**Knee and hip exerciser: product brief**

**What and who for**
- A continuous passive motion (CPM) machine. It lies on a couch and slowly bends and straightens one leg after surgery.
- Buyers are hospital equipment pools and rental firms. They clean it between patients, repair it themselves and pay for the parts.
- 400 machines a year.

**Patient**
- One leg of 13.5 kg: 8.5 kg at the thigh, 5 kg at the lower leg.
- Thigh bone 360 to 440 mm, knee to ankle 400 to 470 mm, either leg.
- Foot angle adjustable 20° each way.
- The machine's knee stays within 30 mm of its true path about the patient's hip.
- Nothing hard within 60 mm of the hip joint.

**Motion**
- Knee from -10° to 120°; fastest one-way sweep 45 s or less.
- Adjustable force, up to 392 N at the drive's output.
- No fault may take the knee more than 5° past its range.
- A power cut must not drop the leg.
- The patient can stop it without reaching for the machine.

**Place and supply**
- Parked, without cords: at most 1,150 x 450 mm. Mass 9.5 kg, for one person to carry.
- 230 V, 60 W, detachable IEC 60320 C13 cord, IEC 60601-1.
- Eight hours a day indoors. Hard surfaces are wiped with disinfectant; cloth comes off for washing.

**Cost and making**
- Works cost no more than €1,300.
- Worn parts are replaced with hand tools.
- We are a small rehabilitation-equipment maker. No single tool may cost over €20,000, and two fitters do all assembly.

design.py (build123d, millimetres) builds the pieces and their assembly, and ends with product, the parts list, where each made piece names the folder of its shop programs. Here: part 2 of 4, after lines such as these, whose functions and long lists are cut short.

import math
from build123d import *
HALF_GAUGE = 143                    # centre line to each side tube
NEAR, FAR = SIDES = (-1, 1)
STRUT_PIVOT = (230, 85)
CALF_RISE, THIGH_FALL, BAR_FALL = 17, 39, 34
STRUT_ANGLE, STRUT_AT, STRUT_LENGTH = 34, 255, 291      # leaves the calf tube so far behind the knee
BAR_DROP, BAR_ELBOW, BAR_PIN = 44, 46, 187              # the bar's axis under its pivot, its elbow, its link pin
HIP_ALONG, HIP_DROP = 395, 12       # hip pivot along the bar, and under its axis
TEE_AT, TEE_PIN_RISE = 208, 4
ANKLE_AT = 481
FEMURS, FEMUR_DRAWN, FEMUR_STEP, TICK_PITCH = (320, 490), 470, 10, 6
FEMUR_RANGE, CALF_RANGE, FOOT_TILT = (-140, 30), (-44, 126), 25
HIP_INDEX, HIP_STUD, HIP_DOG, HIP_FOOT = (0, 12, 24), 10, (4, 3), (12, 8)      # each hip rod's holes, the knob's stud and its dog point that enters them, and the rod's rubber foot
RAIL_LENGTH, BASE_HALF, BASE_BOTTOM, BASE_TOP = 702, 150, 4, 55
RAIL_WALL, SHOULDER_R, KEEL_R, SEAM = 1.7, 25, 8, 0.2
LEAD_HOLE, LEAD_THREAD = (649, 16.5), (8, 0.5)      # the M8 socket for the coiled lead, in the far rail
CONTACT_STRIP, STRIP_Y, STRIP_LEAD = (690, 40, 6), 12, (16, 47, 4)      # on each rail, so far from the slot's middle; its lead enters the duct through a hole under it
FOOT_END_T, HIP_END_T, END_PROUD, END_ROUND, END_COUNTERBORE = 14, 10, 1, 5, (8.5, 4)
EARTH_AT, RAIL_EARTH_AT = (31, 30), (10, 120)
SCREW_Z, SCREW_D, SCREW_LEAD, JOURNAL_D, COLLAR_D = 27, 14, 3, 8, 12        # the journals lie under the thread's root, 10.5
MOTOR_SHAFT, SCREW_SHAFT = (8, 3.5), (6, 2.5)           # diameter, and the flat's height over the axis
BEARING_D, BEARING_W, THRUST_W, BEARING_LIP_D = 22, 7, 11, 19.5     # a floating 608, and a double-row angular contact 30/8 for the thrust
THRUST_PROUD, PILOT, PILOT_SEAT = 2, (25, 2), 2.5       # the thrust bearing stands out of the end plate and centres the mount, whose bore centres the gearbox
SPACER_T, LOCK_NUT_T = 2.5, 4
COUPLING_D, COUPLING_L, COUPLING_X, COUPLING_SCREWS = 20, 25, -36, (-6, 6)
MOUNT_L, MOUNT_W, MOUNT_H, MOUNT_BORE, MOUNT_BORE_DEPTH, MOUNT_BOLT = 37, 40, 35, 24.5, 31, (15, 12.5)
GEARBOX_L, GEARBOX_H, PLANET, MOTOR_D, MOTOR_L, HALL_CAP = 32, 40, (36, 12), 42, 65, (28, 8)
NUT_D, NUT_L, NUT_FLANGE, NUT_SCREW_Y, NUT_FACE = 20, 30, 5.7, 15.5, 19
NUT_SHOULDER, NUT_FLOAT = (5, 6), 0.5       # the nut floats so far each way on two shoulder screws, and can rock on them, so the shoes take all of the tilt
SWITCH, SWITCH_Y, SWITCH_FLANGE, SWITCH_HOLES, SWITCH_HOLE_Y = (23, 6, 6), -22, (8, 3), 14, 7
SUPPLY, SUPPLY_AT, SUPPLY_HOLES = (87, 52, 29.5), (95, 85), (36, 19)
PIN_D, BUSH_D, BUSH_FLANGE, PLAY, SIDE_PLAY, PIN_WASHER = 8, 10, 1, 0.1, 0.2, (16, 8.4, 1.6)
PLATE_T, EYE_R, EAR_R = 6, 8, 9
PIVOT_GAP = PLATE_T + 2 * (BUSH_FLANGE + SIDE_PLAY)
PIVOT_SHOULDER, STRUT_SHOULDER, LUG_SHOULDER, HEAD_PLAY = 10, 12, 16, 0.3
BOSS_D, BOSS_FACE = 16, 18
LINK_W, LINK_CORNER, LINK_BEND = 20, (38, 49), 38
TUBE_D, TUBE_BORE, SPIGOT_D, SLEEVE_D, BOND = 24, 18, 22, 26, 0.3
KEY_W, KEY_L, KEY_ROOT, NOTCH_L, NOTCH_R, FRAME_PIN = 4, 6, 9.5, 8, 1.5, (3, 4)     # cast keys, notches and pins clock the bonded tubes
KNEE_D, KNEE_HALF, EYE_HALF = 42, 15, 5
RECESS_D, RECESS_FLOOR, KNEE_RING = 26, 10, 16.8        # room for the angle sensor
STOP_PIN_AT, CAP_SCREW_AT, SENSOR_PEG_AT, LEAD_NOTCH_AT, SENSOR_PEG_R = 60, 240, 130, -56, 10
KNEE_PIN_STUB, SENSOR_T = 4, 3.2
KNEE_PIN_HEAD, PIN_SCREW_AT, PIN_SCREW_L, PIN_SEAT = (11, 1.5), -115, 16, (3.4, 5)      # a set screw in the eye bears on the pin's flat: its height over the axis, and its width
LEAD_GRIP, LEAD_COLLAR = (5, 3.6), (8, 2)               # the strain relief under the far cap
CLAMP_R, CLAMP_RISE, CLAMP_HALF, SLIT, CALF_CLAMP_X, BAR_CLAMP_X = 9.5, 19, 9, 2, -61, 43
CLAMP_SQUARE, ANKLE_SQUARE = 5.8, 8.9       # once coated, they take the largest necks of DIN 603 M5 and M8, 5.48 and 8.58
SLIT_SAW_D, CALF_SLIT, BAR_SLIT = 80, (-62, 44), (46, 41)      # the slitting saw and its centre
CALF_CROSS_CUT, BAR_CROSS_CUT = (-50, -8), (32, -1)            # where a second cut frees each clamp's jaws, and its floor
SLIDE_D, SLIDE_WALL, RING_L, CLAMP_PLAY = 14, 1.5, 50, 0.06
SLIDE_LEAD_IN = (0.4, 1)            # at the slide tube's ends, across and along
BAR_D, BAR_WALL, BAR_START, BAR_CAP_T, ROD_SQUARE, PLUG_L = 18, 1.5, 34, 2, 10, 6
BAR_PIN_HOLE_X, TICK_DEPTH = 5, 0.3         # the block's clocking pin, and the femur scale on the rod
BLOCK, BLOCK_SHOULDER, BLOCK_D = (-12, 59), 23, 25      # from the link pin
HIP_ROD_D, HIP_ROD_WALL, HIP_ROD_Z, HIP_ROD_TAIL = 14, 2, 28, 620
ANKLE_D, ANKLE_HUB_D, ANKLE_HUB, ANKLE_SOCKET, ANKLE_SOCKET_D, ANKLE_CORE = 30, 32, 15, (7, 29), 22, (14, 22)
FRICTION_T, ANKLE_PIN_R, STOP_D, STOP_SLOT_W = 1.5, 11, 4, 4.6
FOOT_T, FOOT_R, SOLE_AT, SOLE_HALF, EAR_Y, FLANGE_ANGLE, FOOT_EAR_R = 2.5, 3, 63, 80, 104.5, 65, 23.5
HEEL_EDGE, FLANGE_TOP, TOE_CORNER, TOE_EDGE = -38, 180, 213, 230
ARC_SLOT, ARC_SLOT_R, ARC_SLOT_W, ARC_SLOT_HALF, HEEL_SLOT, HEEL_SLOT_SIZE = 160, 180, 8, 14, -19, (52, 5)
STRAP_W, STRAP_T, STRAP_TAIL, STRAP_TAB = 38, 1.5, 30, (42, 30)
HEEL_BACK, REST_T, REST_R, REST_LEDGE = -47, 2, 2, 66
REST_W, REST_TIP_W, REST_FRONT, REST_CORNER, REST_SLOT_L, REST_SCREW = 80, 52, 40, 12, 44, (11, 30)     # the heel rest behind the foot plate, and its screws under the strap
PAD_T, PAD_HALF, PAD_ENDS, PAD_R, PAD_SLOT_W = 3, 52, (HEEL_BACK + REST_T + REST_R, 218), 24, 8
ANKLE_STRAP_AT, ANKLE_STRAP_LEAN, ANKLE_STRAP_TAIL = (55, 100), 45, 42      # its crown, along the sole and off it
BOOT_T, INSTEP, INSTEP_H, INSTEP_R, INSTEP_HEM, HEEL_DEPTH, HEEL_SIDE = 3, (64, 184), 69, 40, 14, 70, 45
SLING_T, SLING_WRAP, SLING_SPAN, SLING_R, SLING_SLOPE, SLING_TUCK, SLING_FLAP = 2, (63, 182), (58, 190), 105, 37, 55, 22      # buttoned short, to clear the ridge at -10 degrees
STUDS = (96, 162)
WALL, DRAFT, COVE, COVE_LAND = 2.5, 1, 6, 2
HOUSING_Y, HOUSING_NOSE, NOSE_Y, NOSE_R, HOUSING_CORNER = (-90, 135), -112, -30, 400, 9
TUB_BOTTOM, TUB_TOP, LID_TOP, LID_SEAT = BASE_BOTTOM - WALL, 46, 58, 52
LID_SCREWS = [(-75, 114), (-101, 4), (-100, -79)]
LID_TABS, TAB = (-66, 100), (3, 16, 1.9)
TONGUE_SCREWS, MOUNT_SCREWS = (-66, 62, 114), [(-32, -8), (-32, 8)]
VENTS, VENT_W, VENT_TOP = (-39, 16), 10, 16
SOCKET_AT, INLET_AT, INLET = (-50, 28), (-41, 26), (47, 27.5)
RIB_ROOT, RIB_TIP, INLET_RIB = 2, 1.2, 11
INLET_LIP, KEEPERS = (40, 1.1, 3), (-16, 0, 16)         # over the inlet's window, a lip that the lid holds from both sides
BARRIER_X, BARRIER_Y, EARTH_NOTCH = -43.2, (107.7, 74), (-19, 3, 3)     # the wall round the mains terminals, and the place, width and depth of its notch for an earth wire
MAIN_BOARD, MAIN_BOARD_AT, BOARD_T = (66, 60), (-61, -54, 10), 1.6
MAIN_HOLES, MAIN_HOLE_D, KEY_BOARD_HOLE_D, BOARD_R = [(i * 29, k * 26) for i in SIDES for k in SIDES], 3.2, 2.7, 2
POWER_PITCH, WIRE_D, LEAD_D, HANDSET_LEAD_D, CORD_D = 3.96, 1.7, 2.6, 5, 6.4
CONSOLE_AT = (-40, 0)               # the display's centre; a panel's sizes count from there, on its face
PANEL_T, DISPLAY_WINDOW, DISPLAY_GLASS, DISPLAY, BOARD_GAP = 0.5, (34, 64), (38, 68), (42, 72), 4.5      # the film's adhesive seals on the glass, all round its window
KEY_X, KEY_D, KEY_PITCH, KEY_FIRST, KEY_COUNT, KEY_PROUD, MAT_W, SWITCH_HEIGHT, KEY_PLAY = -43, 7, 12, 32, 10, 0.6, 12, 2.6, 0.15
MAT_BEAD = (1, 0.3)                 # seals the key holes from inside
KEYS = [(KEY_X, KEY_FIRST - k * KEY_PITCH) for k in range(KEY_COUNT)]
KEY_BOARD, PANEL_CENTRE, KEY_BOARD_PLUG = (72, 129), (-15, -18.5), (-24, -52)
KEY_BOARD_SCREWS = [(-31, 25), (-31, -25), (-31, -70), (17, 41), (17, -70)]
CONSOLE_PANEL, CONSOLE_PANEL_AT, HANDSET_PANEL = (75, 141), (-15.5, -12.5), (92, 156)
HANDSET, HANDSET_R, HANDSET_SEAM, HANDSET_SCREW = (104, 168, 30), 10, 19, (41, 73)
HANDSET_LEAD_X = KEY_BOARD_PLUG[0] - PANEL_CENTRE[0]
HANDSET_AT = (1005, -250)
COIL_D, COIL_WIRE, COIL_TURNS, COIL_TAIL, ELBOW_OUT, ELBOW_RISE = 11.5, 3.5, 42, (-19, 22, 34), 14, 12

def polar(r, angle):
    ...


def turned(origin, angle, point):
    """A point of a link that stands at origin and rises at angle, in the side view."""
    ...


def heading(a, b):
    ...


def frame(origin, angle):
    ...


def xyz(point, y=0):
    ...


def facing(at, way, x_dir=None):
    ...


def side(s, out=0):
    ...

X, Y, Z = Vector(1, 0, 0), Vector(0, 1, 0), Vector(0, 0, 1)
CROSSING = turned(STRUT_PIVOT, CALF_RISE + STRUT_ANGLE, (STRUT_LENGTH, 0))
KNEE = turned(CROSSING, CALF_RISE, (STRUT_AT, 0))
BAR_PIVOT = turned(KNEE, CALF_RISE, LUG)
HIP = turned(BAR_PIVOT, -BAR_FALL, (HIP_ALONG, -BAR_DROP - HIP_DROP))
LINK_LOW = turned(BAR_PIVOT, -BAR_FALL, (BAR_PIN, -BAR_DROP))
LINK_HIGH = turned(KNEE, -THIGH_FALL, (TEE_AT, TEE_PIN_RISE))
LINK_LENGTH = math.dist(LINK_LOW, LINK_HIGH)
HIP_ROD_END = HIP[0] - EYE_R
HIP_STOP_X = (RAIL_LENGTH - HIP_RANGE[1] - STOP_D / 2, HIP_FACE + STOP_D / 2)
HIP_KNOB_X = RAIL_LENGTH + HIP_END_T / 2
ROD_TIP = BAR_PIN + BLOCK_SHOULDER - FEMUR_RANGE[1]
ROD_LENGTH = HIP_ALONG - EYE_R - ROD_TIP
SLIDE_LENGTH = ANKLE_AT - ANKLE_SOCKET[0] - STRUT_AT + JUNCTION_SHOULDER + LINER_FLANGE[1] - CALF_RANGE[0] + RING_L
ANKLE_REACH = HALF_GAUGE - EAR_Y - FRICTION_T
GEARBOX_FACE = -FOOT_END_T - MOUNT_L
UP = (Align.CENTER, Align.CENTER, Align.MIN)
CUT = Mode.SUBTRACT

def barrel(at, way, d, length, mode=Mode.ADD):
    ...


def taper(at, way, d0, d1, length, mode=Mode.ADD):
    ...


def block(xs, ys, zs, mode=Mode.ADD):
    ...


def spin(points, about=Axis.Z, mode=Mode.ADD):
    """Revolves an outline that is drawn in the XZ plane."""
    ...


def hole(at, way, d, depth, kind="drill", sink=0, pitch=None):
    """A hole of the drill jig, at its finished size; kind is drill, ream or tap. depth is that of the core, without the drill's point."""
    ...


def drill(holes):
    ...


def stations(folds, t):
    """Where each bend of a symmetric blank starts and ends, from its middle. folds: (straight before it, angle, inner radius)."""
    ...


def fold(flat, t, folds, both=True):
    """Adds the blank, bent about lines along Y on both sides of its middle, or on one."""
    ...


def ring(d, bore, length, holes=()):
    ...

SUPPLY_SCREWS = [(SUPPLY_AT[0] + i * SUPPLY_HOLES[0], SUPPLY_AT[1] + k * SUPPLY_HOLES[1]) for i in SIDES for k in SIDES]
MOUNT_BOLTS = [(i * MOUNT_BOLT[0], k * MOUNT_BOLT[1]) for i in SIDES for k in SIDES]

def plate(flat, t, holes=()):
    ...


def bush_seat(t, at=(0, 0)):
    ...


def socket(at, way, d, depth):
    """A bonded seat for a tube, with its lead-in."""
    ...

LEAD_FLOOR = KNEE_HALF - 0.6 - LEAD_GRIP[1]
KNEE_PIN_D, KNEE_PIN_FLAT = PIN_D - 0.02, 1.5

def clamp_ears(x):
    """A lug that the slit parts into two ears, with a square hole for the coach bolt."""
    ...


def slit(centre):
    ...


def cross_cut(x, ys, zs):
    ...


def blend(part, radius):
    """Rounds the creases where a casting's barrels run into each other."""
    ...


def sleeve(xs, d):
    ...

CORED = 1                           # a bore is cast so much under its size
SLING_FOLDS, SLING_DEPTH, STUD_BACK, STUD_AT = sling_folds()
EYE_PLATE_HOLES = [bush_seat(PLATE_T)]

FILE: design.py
def bar_cap_flat():
    with BuildSketch() as s:
        Circle(BAR_D / 2)
    return s.sketch


def make_bar_cap():
    return plate(bar_cap_flat(), BAR_CAP_T)


ROD_HOLE = ROD_SQUARE + CLAMP_PLAY


def block_holes(s):
    return [hole((0, s * BOSS_FACE, 0), -Y * s, 6, 13.5, "tap"), hole((BAR_PIN_HOLE_X, 0, -BLOCK_D / 2), Z, FRAME_PIN[0], 5)]


def make_near_bar_block(finished=True):
    """Ends the bar tube, clamps the square rod and carries the link's pin on its outer side."""
    with BuildPart() as part:
        sleeve(BLOCK, BLOCK_D)
        barrel((0, 0, 0), -Y, BOSS_D, BOSS_FACE)
        blend(part, 1.5)
        clamp_ears(BAR_CLAMP_X)
        socket((BLOCK[0], 0, 0), X, BAR_D, BLOCK_SHOULDER - BLOCK[0])
        half = (ROD_HOLE - (0 if finished else CORED)) / 2
        block((0, BLOCK[1]), (-half, half), (-half, half), CUT)
        if finished:
            drill(block_holes(NEAR))
            slit(BAR_SLIT)
            cross_cut(BAR_CROSS_CUT[0], (-BLOCK_D, BAR_CROSS_CUT[1]), (-BLOCK_D, BLOCK_D))
    return part.part


def make_far_bar_block(finished=True):
    with BuildPart() as part:
        add(make_near_bar_block(finished))
        mirror(about=Plane.XZ, mode=Mode.REPLACE)
    return part.part


ROD_HOLES = [hole((0, 0, 0), X, 4, 13, "tap")]
TICKS = [BAR_PIN + BLOCK[1] - ROD_TIP - (femur - FEMUR_DRAWN) / FEMUR_STEP * TICK_PITCH for femur in range(FEMURS[0], FEMURS[1] + 1, FEMUR_STEP)]


def make_bar_rod():
    """Its ticks are the patient's femur, read at the block's mouth."""
    half = ROD_SQUARE / 2
    with BuildPart() as rod:
        block((0, ROD_LENGTH), (-half, half), (-half, half))
        with BuildSketch(Plane.XZ):
            with Locations(*[(x, half) for x in TICKS]):
                RegularPolygon(TICK_DEPTH, 4)
        extrude(amount=half, both=True, mode=CUT)
        drill(ROD_HOLES)
    return rod.part


PLUG_D, PLUG_SINK = BAR_D - 2 * BAR_WALL - 0.3, 9.4


def make_rod_plug():
    """Guides the rod's tip in the tube and ends its travel"""
    with BuildPart() as plug:
        spin([(2.25, 0), (PLUG_D / 2, 0), (PLUG_D / 2, PLUG_L - 0.5), (PLUG_D / 2 - 0.5, PLUG_L), (PLUG_SINK / 2, PLUG_L), (2.25, PLUG_L - PLUG_SINK / 2 + 2.25)])
    return plug.part


def knuckle_flat(reach, corner):
    """An eye on a leg whose straight edge is welded to the end of a rod; reach is up, or down if negative."""
    way = math.copysign(1, reach)
    with BuildSketch() as s:
        with BuildLine():
            FilletPolyline((EYE_R, 0), (EYE_R, reach), (-EYE_R, reach), radius=corner)
            Line((-EYE_R, reach), (-EYE_R, 0))
            ThreePointArc((-EYE_R, 0), (0, -way * EYE_R), (EYE_R, 0))
        make_face()
    return s.sketch


ROD_EYE, HIP_EYE = (HIP_DROP + ROD_SQUARE / 2 + 1, 12), (round(HIP_FOOT[1] - HIP[1], 1), 2)
HIP_EYE_HOLES = [hole((0, 0, PLATE_T), -Z, 6, PLATE_T + 5, "tap"), hole((0, HIP_EYE[0], PLATE_T / 2), Y, 3, 9, "tap")]


def make_rod_eye():
    return plate(knuckle_flat(*ROD_EYE), PLATE_T, EYE_PLATE_HOLES)


def make_hip_eye():
    """Its leg stands on the couch on a rubber foot, since a short leg's weight passes beyond the base."""
    return plate(knuckle_flat(*HIP_EYE), PLATE_T, HIP_EYE_HOLES)


HIP_ROD_LENGTH = round(HIP_ROD_END - HIP_ROD_TAIL)
HIP_ROD_HOLES = [*[hole((HIP_ROD_D / 2, 0, HIP_ROD_END - x), -X, STOP_D, HIP_ROD_D + 2) for x in HIP_STOP_X],
                 *[hole((-HIP_ROD_D / 2, 0, HIP_ROD_END - HIP_KNOB_X + out), X, HIP_DOG[0] + 0.2, 4) for out in HIP_INDEX]]


def make_hip_rod():
    return ring(HIP_ROD_D, HIP_ROD_D - 2 * HIP_ROD_WALL, HIP_ROD_LENGTH, HIP_ROD_HOLES)


def link_flat():
    with BuildSketch() as s:
        with BuildLine() as middle:
            FilletPolyline((0, 0), LINK_CORNER, (LINK_LENGTH, 0), radius=LINK_BEND)
        add(Face(middle.wire().offset_2d(LINK_W / 2)))
    return s.sketch


LINK_HOLES = [bush_seat(PLATE_T), bush_seat(PLATE_T, (LINK_LENGTH, 0))]


def make_curved_link():
    """Keeps the thigh tube along the bar; its bend clears the clamp knob when the leg is straight."""
    return plate(link_flat(), PLATE_T, LINK_HOLES)


# ================================================================ foot
RING_D = TUBE_BORE - 0.3
SLIDE_HOLES = [hole((SLIDE_D / 2, 0, SLIDE_LENGTH - RING_L / 2), -X, 3, SLIDE_D + 2)]
RING_HOLES = [hole((RING_D / 2, 0, RING_L / 2), -X, 3.1, RING_D + 1)]
SLIDE_R = (SLIDE_D - CLAMP_PLAY) / 2
SLIDE_SKIN = [(SLIDE_R - SLIDE_LEAD_IN[0], 0), (SLIDE_R, SLIDE_LEAD_IN[1]), (SLIDE_R, SLIDE_LENGTH - SLIDE_LEAD_IN[1]), (SLIDE_R - SLIDE_LEAD_IN[0], SLIDE_LENGTH)]


def make_slide_tube():
    bore = SLIDE_D / 2 - SLIDE_WALL
    with BuildPart() as tube:
        spin([(bore, 0), *SLIDE_SKIN, (bore, SLIDE_LENGTH)])
        drill(SLIDE_HOLES)
    return tube.part


def make_guide_ring():
    """Guides the slide tube's tip in the calf tube and ends its travel"""
    return ring(RING_D, SLIDE_D, RING_L, RING_HOLES)


ANKLE_HOLES = [hole((0, -ANKLE_HUB, 0), Y, PIN_D + 0.2, ANKLE_HUB + ANKLE_REACH - ANKLE_CORE[1] + 1), hole((ANKLE_PIN_R, ANKLE_REACH, 0), -Y, STOP_D, 9)]


def make_ankle_block(holes=ANKLE_HOLES):
    with BuildPart() as part:
        barrel((0, -ANKLE_HUB, 0), Y, ANKLE_HUB_D, 2 * ANKLE_HUB)
        fillet(part.edges().filter_by(GeomType.CIRCLE).sort_by(Axis.Y)[0], 3)
        barrel((0, 0, 0), Y, ANKLE_D, ANKLE_REACH)
        barrel((0, 0, 0), X, ANKLE_SOCKET_D, ANKLE_SOCKET[1])
        blend(part, 2)
        barrel((0, ANKLE_REACH, 0), -Y, *ANKLE_CORE, CUT)
        socket((ANKLE_SOCKET[1], 0, 0), -X, SLIDE_D - CLAMP_PLAY, ANKLE_SOCKET[1] - ANKLE_SOCKET[0])
        drill(holes)
    return part.part


def friction_flat():
    with BuildSketch() as s:
        Circle(ANKLE_D / 2)
        Circle(6.2, mode=CUT)
        with Locations((ANKLE_PIN_R, 0)):
            Circle(STOP_D / 2 + PLAY, mode=CUT)
    return s.sketch


def make_friction_washer():
    return plate(friction_flat(), FRICTION_T)


def foot_folds():
    outer, (c, s) = FOOT_R + FOOT_T, polar(1, FLANGE_ANGLE)
    flange = (EAR_Y - SOLE_HALF - outer) / c
    return [(SOLE_HALF, FLANGE_ANGLE, FOOT_R), (flange, 90 - FLANGE_ANGLE, FOOT_R)], SOLE_AT - outer - flange * s


FOOT_FOLDS, EAR_REACH = foot_folds()


def foot_plate_flat():
    sole, ear = stations(FOOT_FOLDS, FOOT_T)
    axis, r, edge = ear[1] + EAR_REACH, FOOT_EAR_R, SOLE_HALF - 2
    with BuildSketch() as s:
        with BuildLine():
            TangentArc((0, HEEL_EDGE), (edge, -r), tangent=(1, 0))
            Line((edge, -r), (axis, -r))
            ThreePointArc((axis, -r), (axis + r, 0), (axis, r))
            Polyline((axis, r), (ear[0], r), (sole[1], FLANGE_TOP), (edge, FLANGE_TOP), (edge, TOE_CORNER))
            TangentArc((0, TOE_EDGE), (edge, TOE_CORNER), tangent=(1, 0))
            Line((0, TOE_EDGE), (0, HEEL_EDGE))
        make_face()
        fillet(s.vertices().sort_by_distance((edge, TOE_CORNER))[0], 8)
        with Locations((axis, 0)):
            Rectangle(ANKLE_SQUARE, ANKLE_SQUARE, mode=CUT)
            SlotArc(Edge.make_circle(ANKLE_PIN_R, start_angle=-FOOT_TILT, end_angle=FOOT_TILT), STOP_SLOT_W, mode=CUT)
        mirror(about=Plane.YZ)
        with Locations((0, ARC_SLOT - ARC_SLOT_R)):
            SlotArc(Edge.make_circle(ARC_SLOT_R, start_angle=90 - ARC_SLOT_HALF, end_angle=90 + ARC_SLOT_HALF), ARC_SLOT_W, mode=CUT)
        with Locations((0, HEEL_SLOT)):
            SlotOverall(*HEEL_SLOT_SIZE, mode=CUT)
    return s.sketch


REST_SCREWS = [(s * REST_SCREW[0], REST_SCREW[1]) for s in SIDES]
FOOT_PLATE_HOLES = [hole((x, y, 0), Z, 3.4, FOOT_T + 1, sink=6.72) for x, y in REST_SCREWS]


def make_foot_plate():
    with BuildPart() as part:
        fold(foot_plate_flat(), FOOT_T, FOOT_FOLDS)
        drill(FOOT_PLATE_HOLES)
    return part.part


REST_FOLDS = [(-HEEL_BACK - REST_T - REST_R, 90, REST_R)]
REST_HOLES = [hole((-y, x, REST_T), -Z, 4.2, REST_T + 1) for x, y in REST_SCREWS]


def heel_rest_flat():
    """X runs from the ankle's axis toward the heel."""
    ledge = stations(REST_FOLDS, REST_T)[0][1]
    half = [(-REST_FRONT, REST_TIP_W / 2), (0, REST_W / 2), (ledge + REST_LEDGE / 3, REST_W / 2), (ledge + REST_LEDGE, REST_TIP_W / 2)]
    with BuildSketch() as s:
        Polygon(*[(x, -y) for x, y in half], *half[::-1], align=None)
        fillet(s.vertices(), REST_CORNER)
        with Locations((-HEEL_SLOT, 0)):
            SlotOverall(REST_SLOT_L, HEEL_SLOT_SIZE[1], rotation=90, mode=CUT)
    return s.sketch


def make_heel_rest():
    """Its ledge carries the lower leg under the cloth cup. 50 N at 40 from the sole bend it with 60 MPa at the strap's slot and pull each screw with 15 N."""
    with BuildPart() as part:
        fold(heel_rest_flat(), REST_T, REST_FOLDS, both=False)
        drill(REST_HOLES)
    return part.part


PAD_TOP, NUT_RELIEF, BACKING_START = FOOT_T + REST_T + PAD_T, 8, REST_FRONT + 1
STRAP_RUN = (HEEL_SLOT + HEEL_SLOT_SIZE[1] / 2, ARC_SLOT - ARC_SLOT_W / 2)
PAD_SLOTS = (STRAP_RUN[0] - PAD_SLOT_W / 2, STRAP_RUN[1] + PAD_SLOT_W / 2)
STRAP_FOLDS = [((STRAP_RUN[1] - STRAP_RUN[0]) / 2, 90, STRAP_T), (PAD_TOP - 2 * STRAP_T, 90, STRAP_T)]
INSTEP_FOLDS = [(PAD_HALF - BOOT_T - INSTEP_R, 90, INSTEP_R), (INSTEP_H - INSTEP_R - 3 * BOOT_T, 90, BOOT_T)]
HEEL_FOLDS = [(PAD_HALF - PAD_R, 90, PAD_R - BOOT_T)]
ANKLE_FOLDS = [(PAD_HALF - INSTEP_R, 90, INSTEP_R)]


def band(folds, t, tail, width):
    with BuildSketch() as s:
        RectangleRounded(2 * (stations(folds, t)[-1][1] + tail), width, 5)
    return s.sketch


def pad_flat(start, slots, reliefs=()):
    with BuildSketch() as s:
        with Locations((0, (start + PAD_ENDS[1]) / 2)):
            RectangleRounded(2 * PAD_HALF, PAD_ENDS[1] - start, PAD_R)
        with Locations(*[(0, y) for y in slots]):
            SlotCenterToCenter(STRAP_W + 1, PAD_SLOT_W, mode=CUT)
        for place in reliefs:
            with Locations(place):
                Circle(NUT_RELIEF / 2, mode=CUT)
    return s.sketch


PADS = {"sole": (PAD_ENDS[0], PAD_SLOTS, REST_SCREWS), "backing": (BACKING_START, PAD_SLOTS[1:])}


def make_sole_pad():
    return plate(pad_flat(*PADS["sole"]), PAD_T)


def make_pad_backing():
    """Levels the pad ahead of the heel rest"""
    return plate(pad_flat(*PADS["backing"]), REST_T)


BANDS = {"strap": (STRAP_FOLDS, STRAP_T, STRAP_TAIL, STRAP_W), "instep": (INSTEP_FOLDS, BOOT_T, INSTEP_HEM, INSTEP[1] - INSTEP[0]),
         "heel": (HEEL_FOLDS, BOOT_T, HEEL_SIDE, HEEL_DEPTH), "ankle": (ANKLE_FOLDS, STRAP_T, ANKLE_STRAP_TAIL, STRAP_W)}


def folded_band(folds, t, tail, width):
    with BuildPart() as part:
        fold(band(folds, t, tail, width), t, folds)
    return part.part


def make_boot_strap():
    return folded_band(*BANDS["strap"])


def strap_tab_flat():
    with BuildSketch() as s:
        RectangleRounded(*STRAP_TAB, 2)
    return s.sketch


def make_strap_tab():
    """The strap's hook-and-loop end, which laps it over the heel slot."""
    return plate(strap_tab_flat(), STRAP_T)


def make_instep_wrap():
    return folded_band(*BANDS["instep"])


def make_heel_cup():
    return folded_band(*BANDS["heel"])


def make_ankle_strap():
    """Draws the heel into its cup."""
    return folded_band(*BANDS["ankle"])


# ================================================================ housing and keypads
SLOPE = math.tan(math.radians(DRAFT))
NOSE_CENTRE = (HOUSING_NOSE + NOSE_R, NOSE_Y)


def housing_plan(inset, rear):
    with BuildSketch() as s:
        with Locations((rear, HOUSING_Y[0] + inset)):
            Rectangle(200, HOUSING_Y[1] - HOUSING_Y[0] - 2 * inset, align=(Align.MAX, Align.MIN))
        with Locations(NOSE_CENTRE):
            Circle(NOSE_R - inset, mode=Mode.INTERSECT)
        fillet(s.vertices().sort_by(Axis.X)[:2], HOUSING_CORNER - inset)
    return s.sketch


def coved_plan():
    """The outside, open past the rear. The near wall blends into the end plate's face."""
    foot = (-FOOT_END_T - COVE_LAND, HOUSING_Y[0])
    with BuildSketch() as s:
        add(housing_plan(0, 20))
        with Locations((foot[0], foot[1] + 1)):
            Rectangle(20 - foot[0], 3 * COVE, align=(Align.MIN, Align.MAX))
        fillet(s.vertices().sort_by_distance(foot)[0], COVE)
    return s.sketch


def drafted(plan, z0, z1, radius):
    """A body that narrows from z0 to z1, with its far edges rounded."""
    with BuildPart() as body:
        extrude(Pos(0, 0, z0) * plan, abs(z1 - z0), dir=Z * math.copysign(1, z1 - z0), taper=DRAFT)
        fillet(body.edges().group_by(Axis.Z)[-1 if z1 > z0 else 0], radius)
    return body.part


def cove_limit(rear):
    """Ends the blend with a land."""
    with BuildSketch() as s:
        with Locations((rear, HOUSING_Y[0] - COVE)):
            Rectangle(200, 300, align=(Align.MAX, Align.MIN))
    return s.sketch


def wall_at(s, x, z):
    """A seat on the tub's drafted side wall, facing out."""
    y = HOUSING_Y[s > 0] - s * (TUB_TOP - z) * SLOPE
    return facing((x, y, z), (0, s, -SLOPE), X)


def tub_skin():
    """The tub's outside, open past the rear, with all that is sunk into it from below."""
    with BuildPart() as skin:
        add(drafted(coved_plan(), TUB_TOP, TUB_BOTTOM, 4))
        add(drafted(cove_limit(30), TUB_TOP, TUB_BOTTOM, 4), mode=Mode.INTERSECT)
        for y in VENTS:
            x = NOSE_CENTRE[0] - math.sqrt(NOSE_R ** 2 - (y - NOSE_Y) ** 2)
            with BuildSketch(Plane.YZ.offset(x - 3)):
                with BuildLine():
                    Polyline((y - VENT_W / 2, VENT_TOP - VENT_W / 2), (y - VENT_W / 2 - 0.6, 0), (y + VENT_W / 2 + 0.6, 0), (y + VENT_W / 2, VENT_TOP - VENT_W / 2))
                    ThreePointArc((y + VENT_W / 2, VENT_TOP - VENT_W / 2), (y, VENT_TOP - 0.3), (y - VENT_W / 2, VENT_TOP - VENT_W / 2))
                make_face()
            extrude(amount=9.5, dir=X, mode=CUT)
        for x, y in LID_SCREWS:
            taper((x, y, TUB_BOTTOM), Z, 5.4, 4.2, TUB_TOP - 4 - TUB_BOTTOM, CUT)
        for x, y in TUB_SCREWS:
            taper((x, y, TUB_BOTTOM), Z, 6.8, 3.4, 1.7, CUT)
    return skin.part


def tub_room():
    return drafted(housing_plan(WALL, 30), TUB_TOP, BASE_BOTTOM, 1.5)


TUB_SCREWS = [*[(-FOOT_END_T / 2, y) for y in TONGUE_SCREWS], *MOUNT_SCREWS]
MAIN_SCREWS = [(MAIN_BOARD_AT[0] + x, MAIN_BOARD_AT[1] + y) for x, y in MAIN_HOLES]
TONGUE_Y, TONGUE_END = (HOUSING_Y[0] + 8, HOUSING_Y[1] - 8), -1


def tub_openings():
    """The socket's hole and the inlet's window."""
    return [wall_at(NEAR, *SOCKET_AT) * Solid.make_cylinder(6.1, 60, Plane((0, 0, -WALL - 1))),
            wall_at(FAR, *INLET_AT) * Solid.make_box(INLET[0] + 0.2, INLET[1] + 0.2, 60, Plane((-INLET[0] / 2 - 0.1, -INLET[1] / 2 - 0.1, -WALL - 1)))]


def rib(x, root, tip):
    """Across the far wall; root and tip are (z, thickness, (y, y))."""
    faces = [Face.make_rect(t, ys[1] - ys[0], Plane((x, sum(ys) / 2, z))) for z, t, ys in (root, tip)]
    add(Solid.make_loft([face.outer_wire() for face in faces], ruled=True))


FAR_WALL = HOUSING_Y[1] - WALL
LIP_X = (INLET_AT[0] - INLET_LIP[0] / 2, INLET_AT[0] + INLET_LIP[0] / 2)
RIB_X = [INLET_AT[0] + s * (INLET[0] / 2 + RIB_ROOT) for s in SIDES]


def barrier(root, tip, rear):
    """From the far wall, between motor and mains inlet, to the end plate; root and tip are (z, thickness)."""
    corners = [(RIB_X[0], FAR_WALL + 0.5), (RIB_X[0], BARRIER_Y[0]), (BARRIER_X, BARRIER_Y[0]), (BARRIER_X, BARRIER_Y[1]), (rear, BARRIER_Y[1])]
    sections = []
    for z, t in (root, tip):
        with BuildSketch(Plane.XY.offset(z)) as section:
            for (x0, y0), (x1, y1) in zip(corners, corners[1:]):
                with Locations(((x0 + x1) / 2, (y0 + y1) / 2)):
                    Rectangle(abs(x1 - x0) + t, abs(y1 - y0) + t)
        sections.append(section.sketch)
    loft(sections, ruled=True)


def make_housing_tub():
    skin = tub_skin()
    with BuildPart() as tub:
        add(skin)
        add(tub_room(), mode=CUT)
        barrier((BASE_BOTTOM, RIB_ROOT), (TUB_TOP, RIB_TIP), -FOOT_END_T)
        x, width, depth = EARTH_NOTCH
        with BuildSketch(Plane.XZ.offset(-BARRIER_Y[1])):
            with Locations((x, TUB_TOP - depth / 2)):
                Trapezoid(width, depth, 85, rotation=180)
        extrude(amount=RIB_ROOT, both=True, mode=CUT)
        split(bisect_by=Plane((-FOOT_END_T, 0, BASE_BOTTOM), z_dir=(-1, 0, -SLOPE)), keep=Keep.TOP)
        block((-FOOT_END_T - 1, TONGUE_END), TONGUE_Y, (TUB_BOTTOM, BASE_BOTTOM))
        for x, y in LID_SCREWS:
            taper((x, y, TUB_BOTTOM + 1), Z, 8.6, 6.8, LID_SEAT - TUB_BOTTOM - 1)
            taper((x, y, TUB_BOTTOM), Z, 5.4, 4.2, TUB_TOP - 4 - TUB_BOTTOM, CUT)
            taper((x, y, TUB_TOP - 4), Z, 2.2, 2.4, LID_SEAT - TUB_TOP + 4, CUT)
        for x, y in MAIN_SCREWS:
            taper((x, y, BASE_BOTTOM), Z, 6.4, 6, MAIN_BOARD_AT[2] - BASE_BOTTOM)
            taper((x, y, TUB_BOTTOM + 1.2), Z, 2.2, 2.35, MAIN_BOARD_AT[2] - TUB_BOTTOM - 1.2, CUT)
        for x, y in MOUNT_SCREWS:
            taper((x, y, BASE_BOTTOM), Z, 7.6, 7, SCREW_Z - MOUNT_H / 2 - BASE_BOTTOM)
        for x, y in TUB_SCREWS:
            taper((x, y, TUB_BOTTOM), Z, 6.8, 3.4, 1.7, CUT)
            taper((x, y, TUB_BOTTOM + 1.7), Z, 3.4, 3.6, 8, CUT)
        rib(RIB_X[1], (BASE_BOTTOM - 0.5, RIB_ROOT, (FAR_WALL - INLET_RIB, FAR_WALL)), (TUB_TOP, RIB_TIP, (FAR_WALL - INLET_RIB + 3, FAR_WALL + 0.5)))
        block(LIP_X, (FAR_WALL, FAR_WALL + INLET_LIP[1]), (TUB_TOP, TUB_TOP + INLET_LIP[2] - 0.2))
        add(tub_openings(), mode=CUT)
    return tub.part


def panel_flat(size, centre):
    with BuildSketch() as s:
        with Locations(centre):
            RectangleRounded(*size, 5)
        RectangleRounded(*DISPLAY_WINDOW, 1.5, mode=CUT)
        with Locations(*KEYS):
            Circle(KEY_D / 2 + 0.3, mode=CUT)
    return s.sketch


def panel_recess(face, size, centre):
    with Locations(face * Pos(*centre, -PANEL_T)):
        add(Solid.extrude(rounded_face(size[0] + 0.4, size[1] + 0.4, 5.2), Z * 2), mode=CUT)


def rounded_face(w, h, r):
    with BuildSketch() as s:
        RectangleRounded(w, h, r)
    return s.sketch.face()


def panel_seat(face):
    """Window, key holes and board posts behind a panel."""
    with Locations(face * Pos(0, 0, -WALL)):
        add(Solid.extrude(rounded_face(*DISPLAY_GLASS, 1.5), Z * WALL), mode=CUT)
        for x, y in KEYS:
            barrel((x, y, 0), Z, KEY_D + 0.6, WALL, CUT)
        for x, y in KEY_BOARD_SCREWS:
            taper((x, y, 0), -Z, 5.2, 5, BOARD_GAP)
            taper((x, y, -BOARD_GAP), Z, 1.75, 1.63, BOARD_GAP + 1, CUT)

CONSOLE = Pos(*CONSOLE_AT, LID_TOP)


def lid_skin():
    with BuildPart() as skin:
        add(drafted(coved_plan(), TUB_TOP, LID_TOP, 3))
        add(drafted(cove_limit(-FOOT_END_T), TUB_TOP, LID_TOP, 3), mode=Mode.INTERSECT)
        panel_recess(CONSOLE, CONSOLE_PANEL, CONSOLE_PANEL_AT)
        for x, y in LID_SCREWS:
            taper((x, y, LID_TOP - 3), Z, 6, 6.2, 3, CUT)
        for y in LID_TABS:
            block((-FOOT_END_T - 1, TAB[0] - FOOT_END_T), (y - TAB[1] / 2, y + TAB[1] / 2), (TUB_TOP, TUB_TOP + TAB[2]))
    return skin.part


def make_housing_lid():
    """Two tabs hook into the end plate; three screws hold the front. A rebate and three keepers take the tub's lip over the mains inlet, and a rib closes the tub's barrier."""
    with BuildPart() as lid:
        add(lid_skin())
        add(drafted(housing_plan(WALL, -FOOT_END_T - WALL), TUB_TOP, LID_TOP - WALL, 1), mode=CUT)
        for x, y in LID_SCREWS:
            taper((x, y, LID_SEAT), Z, 8.6, 9, LID_TOP - 2 - LID_SEAT)
            taper((x, y, LID_TOP - 3), Z, 6, 6.2, 3, CUT)
            taper((x, y, LID_SEAT), Z, 3.4, 3.3, LID_TOP - LID_SEAT, CUT)
        block((LIP_X[0] - 0.5, LIP_X[1] + 4.2), (FAR_WALL - 1, FAR_WALL + INLET_LIP[1] + PLAY), (TUB_TOP, TUB_TOP + INLET_LIP[2]), CUT)
        barrier((LID_TOP - WALL + 0.5, 1.5), (TUB_TOP + PLAY, RIB_TIP), -FOOT_END_T - WALL)
        for x in KEEPERS:
            rib(INLET_AT[0] + x, (LID_TOP - WALL + 0.5, 1.6, (FAR_WALL - 10, FAR_WALL + 0.1)), (TUB_TOP - 2, 1.3, (FAR_WALL - 4, FAR_WALL - 0.2)))
        panel_seat(CONSOLE)
    return lid.part


def make_console_panel():
    return plate(panel_flat(CONSOLE_PANEL, CONSOLE_PANEL_AT), PANEL_T)


def make_handset_panel():
    return plate(panel_flat(HANDSET_PANEL, PANEL_CENTRE), PANEL_T)


MAT_CENTRE, MAT_L = (KEY_X, (KEYS[0][1] + KEYS[-1][1]) / 2), (KEY_COUNT - 1) * KEY_PITCH + MAT_W


def make_key_mat():
    """A silicone strip that stands on the board; each key's stem ends just over a switch."""
    with BuildPart() as mat:
        with Locations(MAT_CENTRE):
            add(Solid.extrude(rounded_face(MAT_W, MAT_L, 2), Z * (BOARD_GAP + MAT_BEAD[1])))
            add(Pos(0, 0, BOARD_GAP) * Solid.extrude(rounded_face(MAT_W - 2 * MAT_BEAD[0], MAT_L - 2 * MAT_BEAD[0], 1), Z), mode=CUT)
            add(Solid.extrude(rounded_face(MAT_W - 2.4, MAT_L - 2.4, 1), Z * (BOARD_GAP - 1)), mode=CUT)
        for x, y in KEYS:
            taper((x, y, BOARD_GAP), Z, KEY_D, KEY_D - 0.3, WALL + KEY_PROUD)
            barrel((x, y, SWITCH_HEIGHT + KEY_PLAY), Z, 3, BOARD_GAP - SWITCH_HEIGHT - KEY_PLAY)
    return mat.part


HANDSET_FACE = Pos(-PANEL_CENTRE[0], -PANEL_CENTRE[1], HANDSET[2])
HANDSET_SCREWS = [(i * HANDSET_SCREW[0], k * HANDSET_SCREW[1]) for i in SIDES for k in SIDES]


def handset_body(z, inset, radius):
    return drafted(rounded_face(HANDSET[0] - 2 * inset, HANDSET[1] - 2 * inset, HANDSET_R - inset), HANDSET_SEAM, z, radius)


def handset_front_skin():
    with BuildPart() as skin:
        add(handset_body(HANDSET[2], 0, 4))
        panel_recess(HANDSET_FACE, HANDSET_PANEL, (PANEL_CENTRE[0], PANEL_CENTRE[1]))
    return skin.part


def lead_notch():
    barrel((HANDSET_LEAD_X, -HANDSET[1] / 2 - 1, HANDSET_SEAM), Y, 7, WALL + 2, CUT)


def make_handset_front():
    with BuildPart() as shell:
        add(handset_front_skin())
        add(handset_body(HANDSET[2] - WALL, WALL, 1.5), mode=CUT)
        for x, y in HANDSET_SCREWS:     # the posts reach into the back's, and locate it
            taper((x, y, HANDSET_SEAM - 1), Z, 6, 6.4, HANDSET[2] - WALL - HANDSET_SEAM + 1)
            taper((x, y, HANDSET_SEAM - 1), Z, 2.35, 2.15, HANDSET[2] - WALL - HANDSET_SEAM + 1, CUT)
        panel_seat(HANDSET_FACE)
        lead_notch()
    return shell.part


def handset_back_skin():
    with BuildPart() as skin:
        add(handset_body(0, 0, 6))
        for x, y in HANDSET_SCREWS:
            taper((x, y, 0), Z, 6.6, 6, HANDSET_SEAM - 1 - WALL, CUT)
    return skin.part


def make_handset_back():
    with BuildPart() as shell:
        add(handset_back_skin())
        add(handset_body(WALL, WALL, 3.5), mode=CUT)
        for x, y in HANDSET_SCREWS:
            taper((x, y, WALL - 0.5), Z, 10.2, 9.4, HANDSET_SEAM - WALL + 0.5)
            taper((x, y, 0), Z, 6.6, 6, HANDSET_SEAM - 1 - WALL, CUT)
            barrel((x, y, 0), Z, 3.3, HANDSET_SEAM, CUT)
            barrel((x, y, HANDSET_SEAM - 1), Z, 6.3, 1, CUT)
        lead_notch()
    return shell.part


def board(size, centre, holes, d):
    with BuildPart() as part:
        with BuildSketch():
            with Locations(centre):
                RectangleRounded(*size, BOARD_R)
            with Locations(*holes):
                Circle(d / 2, mode=CUT)
        extrude(amount=BOARD_T)
    return part.part


def make_main_board():
    return board(MAIN_BOARD, (0, 0), MAIN_HOLES, MAIN_HOLE_D)


def make_keypad_board():
    return board(KEY_BOARD, PANEL_CENTRE, KEY_BOARD_SCREWS, KEY_BOARD_HOLE_D)


# ================================================================ bought parts
def hex_socket(top, across, depth):
    with BuildSketch(Plane.XY.offset(top)) as key:
        RegularPolygon(across / 2, 6, major_radius=False)
    extrude(key.sketch, -depth, mode=CUT)


def screw(kind, d, length):
    """A standard screw: its head bears on z = 0, its shank points down."""
    r, point = d / 2, 0.12 * d
    shank = [(0, -length), (r - point, -length), (r, point - length)]
    with BuildPart() as part:
        if kind == "ISO4762":
            head = {3: 2.75, 4: 3.5, 5: 4.25}[d]
            spin([*shank, (r, 0), (head, 0), (head, 0.9 * d), (head - 0.09 * d, d), (0, d)])
            hex_socket(d, 0.8 * d, 0.55 * d)
        elif kind == "ISO7380":
            spin([*shank, (r, 0), (0.95 * d, 0), (0.95 * d, 0.1 * d), (0.75 * d, 0.36 * d), (0.4 * d, 0.55 * d), (0, 0.55 * d)])
            hex_socket(0.55 * d, 0.62 * d, 0.35 * d)
        elif kind == "ISO10642":
            spin([*shank, (r, -0.62 * d), (1.12 * d, 0), (0, 0)])
            hex_socket(0, 0.62 * d, 0.4 * d)
        elif kind == "ISO4026":
            spin([*shank, (r, 0), (0, 0)])
            hex_socket(0, r, r)
        else:
            spin([(0, -length), (0.1 * d, -length), (r, 0.8 * d - length), (r, 0), (0.95 * d, 0), (0.95 * d, 0.45 * d), (0.62 * d, 0.83 * d), (0, 0.83 * d)])
            for turn in (0, 90):
                with Locations(Pos(0, 0, 0.83 * d) * Rot(0, 0, turn)):
                    Box(d, 0.22 * d, 0.9 * d, mode=CUT)
    return part.part


def nut(d, across, height):
    with BuildPart() as part:
        with BuildSketch():
            RegularPolygon(across / 2, 6, major_radius=False)
            Circle(d / 2, mode=CUT)
        extrude(amount=height)
    return part.part


def revolved(*points):
    with BuildPart() as part:
        spin(points)
    return part.part


def dowel(d, length):
    return revolved((0, 0), (0.4 * d, 0), (d / 2, 0.1 * d), (d / 2, length - 0.1 * d), (0.4 * d, length), (0, length))


def rubber_foot(d, height):
    return revolved((0, 0), (d / 2, 0), (0.42 * d, -height), (0, -height))


def tube_plug():
    ribs = [p for z in (-10, -7, -4) for p in ((8.2, z), (TUBE_BORE / 2 + 0.25, z + 1.2), (8.2, z + 1.6))]
    return revolved((0, -10), *ribs, (8.2, 0), (12.5, 0), (12, 2), (7, 3.5), (0, 4))


def spring_pin(d, length):
    return revolved((0.3 * d, 0), (0.45 * d, 0), (d / 2 + 0.04, 0.6), (d / 2 + 0.04, length - 0.6), (0.45 * d, length), (0.3 * d, length))


def shoulder_screw(shoulder, d=PIN_D, thread=6, head=13, socket=4):
    """Low head; 6 of thread, with a locking patch."""
    r, end = d / 2 - 0.01, -shoulder
    with BuildPart() as part:
        spin([(0, end - 6), (0.4 * thread, end - 6), (thread / 2, end - 6 + 0.1 * thread), (thread / 2, end), (r, end), (r, 0), (head / 2, 0), (head / 2, 2), (head / 2 - 0.5, 2.5), (0, 2.5)])
        hex_socket(2.5, socket, 2.5)
    return part.part


def screw_on_foot(d, height):
    return revolved((0, -height), (d / 2 - 1, -height), (d / 2, 1 - height), (d / 2, 0), (1.5, 0), (1.5, 6), (0, 6))


def flanged_bush(length):
    r = PIN_D / 2 + 0.03
    return revolved((r, BUSH_FLANGE - length), (BUSH_D / 2, BUSH_FLANGE - length), (BUSH_D / 2, 0), (7.5, 0), (7.5, BUSH_FLANGE), (r, BUSH_FLANGE))


def coach_bolt(d, length, head, square):
    with BuildPart() as part:
        spin([(0, -length), (0.4 * d, -length), (d / 2, 0.1 * d - length), (d / 2, 0), (head / 2, 0), (head / 2, 0.1 * d), (0.35 * head, 0.38 * d), (0.15 * head, 0.55 * d), (0, 0.58 * d)])
        block((-d / 2, d / 2), (-d / 2, d / 2), (-square, 0))
    return part.part


def star_knob(d, hub, hub_length, length, thread, insert, stud=0):
    """A seven-lobed knob with a brass insert, open through its middle, or with a dog-point stud."""
    with BuildPart() as knob:
        with BuildSketch(Plane.XY.offset(hub_length)) as lobes:
            Circle(d / 2)
            with PolarLocations(0.64 * d, 7):
                Circle(0.21 * d, mode=CUT)
            fillet(lobes.vertices(), 0.12 * d)
        extrude(amount=length - hub_length)
        spin([(0, 0), (hub / 2, 0), (d / 2 + 0.1, hub_length + 2), (d / 2 + 0.1, length - 4), (0.45 * d, length - 1.2), (0.36 * d, length), (0, length)], mode=Mode.INTERSECT)
        barrel((0, 0, 0), Z, hub, hub_length + 1)
        if stud:
            barrel((0, 0, 0), -Z, thread, stud)
            barrel((0, 0, -stud), -Z, *HIP_DOG)
        else:
            barrel((0, 0, 0), Z, thread, length, CUT)
            barrel((0, 0, insert), Z, 2 * thread, length, CUT)
    return knob.part


def flatted_shaft(size, xs, flat):
    barrel((xs[0], 0, 0), X, size[0], xs[1] - xs[0])
    block(flat, (-size[0], size[0]), (size[1], size[0]), CUT)


THRUST_X = -FOOT_END_T - THRUST_PROUD
LOCK_NUT_X = THRUST_X - SPACER_T
LOCK_THREAD = (LOCK_NUT_X - LOCK_NUT_T - 0.8, LOCK_NUT_X + 1.5)


def lead_screw():
    """Rolled Tr 14 x 3, bought with its ends machined."""
    shoulder = THRUST_X + THRUST_W
    with BuildPart() as part:
        flatted_shaft(SCREW_SHAFT, (COUPLING_X + 1, LOCK_THREAD[0]), (COUPLING_X, LOCK_THREAD[0] - 2))
        barrel((LOCK_THREAD[0], 0, 0), X, JOURNAL_D, RAIL_LENGTH + BEARING_W + 0.5 - LOCK_THREAD[0])
        barrel((shoulder, 0, 0), X, COLLAR_D, RAIL_LENGTH - shoulder)
        barrel((shoulder + 1, 0, 0), X, SCREW_D, RAIL_LENGTH - shoulder - 2)
    return part.part


def lead_nut():
    with BuildPart() as part:
        with BuildSketch(Plane.YZ):
            Circle(NUT_SCREW_Y + 5)
            Rectangle(50, NUT_D + 2, mode=Mode.INTERSECT)
            with Locations((NUT_SCREW_Y, 0), (-NUT_SCREW_Y, 0)):
                Circle(NUT_SHOULDER[0] / 2 + NUT_FLOAT, mode=CUT)
        extrude(amount=NUT_FLANGE)
        barrel((0, 0, 0), -X, NUT_D, NUT_L - NUT_FLANGE)
        barrel((NUT_FLANGE, 0, 0), -X, SCREW_D + PLAY, NUT_L, CUT)
    return part.part


def coupling():
    with BuildPart() as part:
        barrel((-COUPLING_L / 2, 0, 0), X, COUPLING_D, COUPLING_L)
        for way, (d, _) in ((-X, MOTOR_SHAFT), (X, SCREW_SHAFT)):
            barrel((0, 0, 0), way, d + 0.02, COUPLING_L / 2, CUT)
        for x in COUPLING_SCREWS:
            barrel((x, 0, 0), Z, 4, COUPLING_D, CUT)
    return part.part


MOTOR_X, MOTOR_FACE = GEARBOX_FACE - 15, GEARBOX_H / 2 + PLANET[1]


def gearmotor():
    """A bevel head on a planetary stage, so the motor's axis meets the output's."""
    with BuildPart() as part:
        with BuildSketch(Plane.YZ.offset(GEARBOX_FACE)):
            RectangleRounded(GEARBOX_H, GEARBOX_H, 2)
            with Locations(*MOUNT_BOLTS):
                Circle(2.25, mode=CUT)
        extrude(amount=-GEARBOX_L)
        barrel((GEARBOX_FACE, 0, 0), X, PILOT[0] - 0.03, PILOT[1])
        barrel((MOTOR_X, GEARBOX_H / 2, 0), Y, *PLANET)
        barrel((MOTOR_X, MOTOR_FACE, 0), Y, MOTOR_D, MOTOR_L)
        barrel((MOTOR_X, MOTOR_FACE + MOTOR_L, 0), Y, *HALL_CAP)
        barrel((GEARBOX_FACE + PILOT[1], 0, 0), -X, MOTOR_SHAFT[0] + 0.06, 24 + PILOT[1], CUT)
    return part.part


def gearmotor_shaft():
    with BuildPart() as part:
        flatted_shaft(MOTOR_SHAFT, (GEARBOX_FACE - 23.9, COUPLING_X - 1), (GEARBOX_FACE + 4, COUPLING_X))
    return part.part


def limit_switch():
    """A reed switch that the carriage passes over untouched; its flange has two threaded inserts."""
    xs = (-SWITCH[0] / 2, SWITCH[0] / 2)
    with BuildPart() as part:
        block(xs, (-SWITCH[1] / 2, SWITCH[1] / 2), (0, SWITCH[2]))
        block(xs, (0, SWITCH[1] / 2 + SWITCH_FLANGE[0]), (0, SWITCH_FLANGE[1]))
        with BuildSketch():
            with Locations(*[(k * SWITCH_HOLES / 2, SWITCH_HOLE_Y) for k in SIDES]):
                Circle(1.5)
        extrude(amount=SWITCH_FLANGE[1], mode=CUT)
    return part.part


def cable_clip():
    with BuildPart() as part:
        block((-5, 5), (-4.5, 4), (0, 7))
        block((-5, 5), (-3.5, 3), (1, 6), CUT)
        block((-5, 5), (0, 4), (1, 2), CUT)
    return part.part


def contact_strip():
    """A flat switch in a soft skin, which closes wherever it is pressed."""
    with BuildPart() as part:
        add(Solid.extrude(rounded_face(CONTACT_STRIP[0], CONTACT_STRIP[1], 5), Z * CONTACT_STRIP[2]))
    return part.part


def power_supply():
    with BuildPart() as part:
        block((-SUPPLY[0] / 2, SUPPLY[0] / 2), (-SUPPLY[1] / 2, SUPPLY[1] / 2), (0, SUPPLY[2]))
        fillet(part.edges().filter_by(Axis.Z), 3)
        for y in (-13, 13):     # keyed, shrouded plugs for 24 V and mains
            block((-SUPPLY[0] / 2 - 10, 0), (y - 8, y + 8), (12, 26))
        for x, y in SUPPLY_SCREWS:
            barrel((x - SUPPLY_AT[0], y - SUPPLY_AT[1], 0), Z, 3, 6, CUT)
    return part.part


C14_X, INLET_DEPTH, INLET_FLANGE = 10, 24, 2.5          # IEC 60320 C14, with switch and two fuses beside it
INLET_TABS, TAB_SIZE, RECEPTACLE = [(C14_X - 7, 2), (C14_X + 7, 2), (C14_X, -2)], (0.8, 4.8, 7), (3.5, 7, 18)       # live, neutral and earth: IEC 61210 tabs 4.8 x 0.8
CORD_OUT = (46, 0, 25)


def c13_nose(z0, z1, mode, grip=0):
    with BuildSketch(Plane.XY.offset(z0)) as nose:
        with Locations((C14_X, 0)):
            Rectangle(24 + grip, 16 + grip)
        chamfer(nose.vertices().group_by(Axis.Y)[0], 4.5)
    extrude(nose.sketch, z1 - z0, mode=mode)


def mains_inlet():
    w, h = INLET[0] / 2, INLET[1] / 2
    with BuildPart() as part:
        block((-w, w), (-h, h), (-INLET_DEPTH, 0))
        block((-w - 1.5, w + 1.5), (-h - 1.8, h + 1.8), (0, INLET_FLANGE))
        block((-21, -11), (-9, 9), (0, 6))
        with Locations(*[(x, y, -INLET_DEPTH - TAB_SIZE[2]) for x, y in INLET_TABS]):
            Box(*TAB_SIZE, align=UP)
        for s in SIDES:     # the barbs catch beside the tub's ribs
            with BuildSketch(Plane.XZ):
                Polygon((s * w, -WALL - 0.05), (s * (w + 0.8), -WALL - 0.05), (s * w, -9), align=None)
            extrude(amount=8, both=True)
        c13_nose(-15, INLET_FLANGE, CUT)
    return part.part


def receptacle():
    """Its sleeve covers the tab down to the inlet's back."""
    with BuildPart() as part:
        Box(*RECEPTACLE, align=UP)
        fillet(part.edges().filter_by(Axis.Z), 1)
        Box(TAB_SIZE[0] - 0.04, TAB_SIZE[1] + PLAY, TAB_SIZE[2] + 0.5, align=UP, mode=CUT)
    return part.part


def mains_connector():
    with BuildPart() as part:
        c13_nose(-14.5, INLET_FLANGE, Mode.ADD, grip=0.06)
        with Locations((C14_X, 0, INLET_FLANGE)):
            add(Solid.extrude(rounded_face(30, 21, 4), Z * 30))
        taper((C14_X + 14, 0, CORD_OUT[2]), X, 13, 9, CORD_OUT[0] - C14_X - 14)
    return part.part


def wall_plug():
    with BuildPart() as part:
        spin([(0, 0), (18, 0), (18, 20), (11, 32), (5, 36), (4.5, 50), (0, 50)])
        for s in SIDES:
            barrel((s * 9.5, 0, 0), -Z, 4.8, 19)
    return part.part


def keypad_socket():
    with BuildPart() as part:
        add(nut(6, 16, 3))
        barrel((0, 0, -12), Z, 12, 23)
    return part.part


def ring_terminal():
    with BuildPart() as part:
        barrel((0, 0, 0), Z, 8, 0.8)
        block((0, 8), (-2, 2), (0, 0.8))
        barrel((6, 0, 2), X, 4, 8)
        barrel((0, 0, 0), Z, 4.3, 0.8, CUT)
    return part.part


def angle_sensor():
    """It floats on the knee pin. Its sprung peg is tight in the fork's hole round the axis and loose toward it, so it has no backlash."""
    with BuildPart() as part:
        barrel((0, 0, 0), Z, 16, SENSOR_T)
        block((0, SENSOR_PEG_R + 2), (-2, 2), (0, SENSOR_T))
        with BuildSketch():
            with Locations((SENSOR_PEG_R, 0)):
                SlotOverall(2.04, 1.4, rotation=90)
        extrude(amount=-3.5)
        barrel((0, 0, 0), Z, 7.1, SENSOR_T, CUT)
    return part.part


def sensor_rotor():
    """Its tongue springs against the knee pin's flat."""
    with BuildPart() as part:
        with BuildSketch():
            Circle(3.5)
            Circle(KNEE_PIN_STUB / 2 + 0.02, mode=CUT)
            with Locations((KNEE_PIN_FLAT - 0.04, 0)):
                Rectangle(0.8, 3, align=(Align.MIN, Align.CENTER))
        extrude(amount=SENSOR_T - 0.1)
    return part.part


def display():
    with BuildPart() as part:
        block((-DISPLAY[0] / 2, DISPLAY[0] / 2), (-DISPLAY[1] / 2, DISPLAY[1] / 2), (0, BOARD_GAP - 0.1))
        add(Solid.extrude(rounded_face(DISPLAY_GLASS[0] - 0.4, DISPLAY_GLASS[1] - 0.4, 1.5), Z * (BOARD_GAP + WALL - PANEL_T)))
    return part.part


def coiled_lead(length):
    """Along Z; its tails hold the coil out, clear of the link and the clamp knob."""
    x, y, z = COIL_TAIL
    with BuildPart() as part:
        with BuildLine() as path:
            coil = Helix((length - 2 * z) / COIL_TURNS, length - 2 * z, COIL_D / 2, center=(x - COIL_D / 2, y, z))
        with BuildSketch(Plane(origin=coil @ 0, z_dir=coil % 0)):
            Circle(COIL_WIRE / 2)
        sweep(path=path.line, is_frenet=True)
        for end, way, root in ((Vector(), Z, coil @ 0), (Z * length, -Z, coil @ 1)):
            with BuildLine() as tail:
                Spline(end, end + way * 8, root + way, tangents=[way, way])
            with BuildSketch(Plane(origin=end, z_dir=way)):
                Circle(COIL_WIRE / 2 + 0.1)
            sweep(path=tail.line)
    return part.part


def lead_socket():
    """M8 sensor socket, screwed into the rail's wall from outside."""
    with BuildPart() as part:
        add(nut(6, 10, 2))
        barrel((0, 0, -4), Z, LEAD_THREAD[0], 13)
    return part.part


def lead_plug():
    """Its elbow turns the coiled lead upward."""
    with BuildPart() as part:
        spin([(4, 3), (5, 3), (5, 10), (4.2, 10), (4.2, ELBOW_OUT + 4.2), (0, ELBOW_OUT + 4.2), (0, 9), (4, 9)])
        barrel((0, 0, ELBOW_OUT), X, 7, ELBOW_RISE)
        barrel((ELBOW_RISE, 0, ELBOW_OUT), -X, COIL_WIRE + 0.1, 6, CUT)
    return part.part


def lead_grommet():
    """Moulded on the lead. It lies in the fork's notch under the cap, and its collar takes the coil's pull."""
    neck, ys = math.sqrt((RECESS_D / 2) ** 2 - (LEAD_COLLAR[0] / 2) ** 2), (LEAD_FLOOR, LEAD_FLOOR + LEAD_GRIP[1])
    with BuildPart() as part:
        block((neck, KNEE_D / 2 - 1), ys, (-LEAD_GRIP[0] / 2, LEAD_GRIP[0] / 2))
        block((neck - LEAD_COLLAR[1], neck), ys, (-LEAD_COLLAR[0] / 2, LEAD_COLLAR[0] / 2))
        barrel((0, sum(ys) / 2, 0), X, LEAD_D, KNEE_D, CUT)
    return part.part


if __name__ == "__main__":
    BASE = Rot(0, 0, 90)
    CALF, THIGH, BAR = frame(KNEE, CALF_RISE), frame(KNEE, -THIGH_FALL), frame(BAR_PIVOT, -BAR_FALL)
    STRUT, LINK = frame(CROSSING, 180 + CALF_RISE + STRUT_ANGLE), frame(LINK_LOW, heading(LINK_LOW, LINK_HIGH))
    JOIN, FOOT, TEE = CALF * Pos(-STRUT_AT, 0, 0), CALF * Pos(-ANKLE_AT, 0, 0), THIGH * Pos(TEE_AT, 0, 0)
    ROD, CARRIAGE, AXIS = BAR * Pos(0, 0, -BAR_DROP), Pos(STRUT_PIVOT[0], 0, 0), Pos(0, 0, SCREW_Z)
    SOLE = FOOT * facing((-SOLE_AT, 0, 0), X, Y)
    HAND = Pos(*HANDSET_AT, 0) * Rot(0, 0, 180)
    PANELS = [CONSOLE, HAND * HANDSET_FACE]
    SOCKET, MAINS, EARTH = wall_at(NEAR, *SOCKET_AT), wall_at(FAR, *INLET_AT), facing((-FOOT_END_T, *EARTH_AT), -X, Y)
    UNDER_PANEL, FLOOR = Pos(0, 0, -WALL - BOARD_GAP), BASE_BOTTOM + RAIL_WALL
    RAIL_EARTH = facing((*RAIL_EARTH_AT, FLOOR), Z, X)
    LINK_OUT, CLAMP_OUT = BOSS_FACE + PIVOT_GAP / 2, CLAMP_HALF + 1
    FORWARD, BACKWARD = facing((0, 0, 0), X, -Z), facing((0, 0, 0), -X, Z)
    LEAD_SOCKET, COIL_Y = facing((LEAD_HOLE[0], BASE_HALF, LEAD_HOLE[1]), Y, Z), HALF_GAUGE + LEAD_FLOOR + LEAD_GRIP[1] / 2
    COIL_TOP = Vector(xyz(turned(KNEE, -THIGH_FALL, polar(KNEE_D / 2 - 1, LEAD_NOTCH_AT)), COIL_Y))
    COIL_FOOT = Vector(LEAD_HOLE[0], BASE_HALF + ELBOW_OUT, LEAD_HOLE[1] + ELBOW_RISE - 5.9)
    COIL, KNEE_PIN = COIL_TOP - COIL_FOOT, Rot(0, -PIN_SCREW_AT, 0)
    WALL_PLUG = facing((230, 175, 18), -X, Y)
    TAB_ROOTS = [MAINS * facing((x, y, -INLET_DEPTH), -Z, X) for x, y in INLET_TABS]

    def upright(t):
        """Stands a laser-cut plate in the side view, centred."""
        return Pos(0, t / 2, 0) * Rot(90, 0, 0)

    def across(s, y=0):
        return facing((0, s * y, 0), Y * s, X)

    def flipped(s):
        return Rot(0, 0, 0) if s == NEAR else Rot(180, 0, 0)

    eyes = [BAR * side(s) for s in SIDES] + [frame(HIP, 0) * side(s) for s in SIDES] + [frame(p, 0) * side(s, LINK_OUT) for s in SIDES for p in (LINK_LOW, LINK_HIGH)]
    pivots = [frame(p, 0) * across(s, HALF_GAUGE + seat + PIVOT_SHOULDER) for p, seat in ((LINK_LOW, BOSS_FACE), (LINK_HIGH, BOSS_FACE), (HIP, -PIVOT_GAP / 2)) for s in SIDES]
    clamps = [(s, place * side(s) * Pos(x, 0, CLAMP_RISE)) for place, x in ((JOIN, CALF_CLAMP_X), (ROD, BAR_PIN + BAR_CLAMP_X)) for s in SIDES]
    studs = [THIGH * facing((x, s * STUD_AT[0], STUD_AT[1]), (0, *polar(1, -90 + s * SLING_SLOPE))) for s in SIDES for x in STUDS]
    caps = [THIGH * side(s) * Rot(0, -CAP_SCREW_AT, 0) * across(k, KNEE_HALF) for s in SIDES for k in SIDES]
    hand_lead = HAND * facing((HANDSET_LEAD_X, -HANDSET[1] / 2, HANDSET_SEAM), -Y)
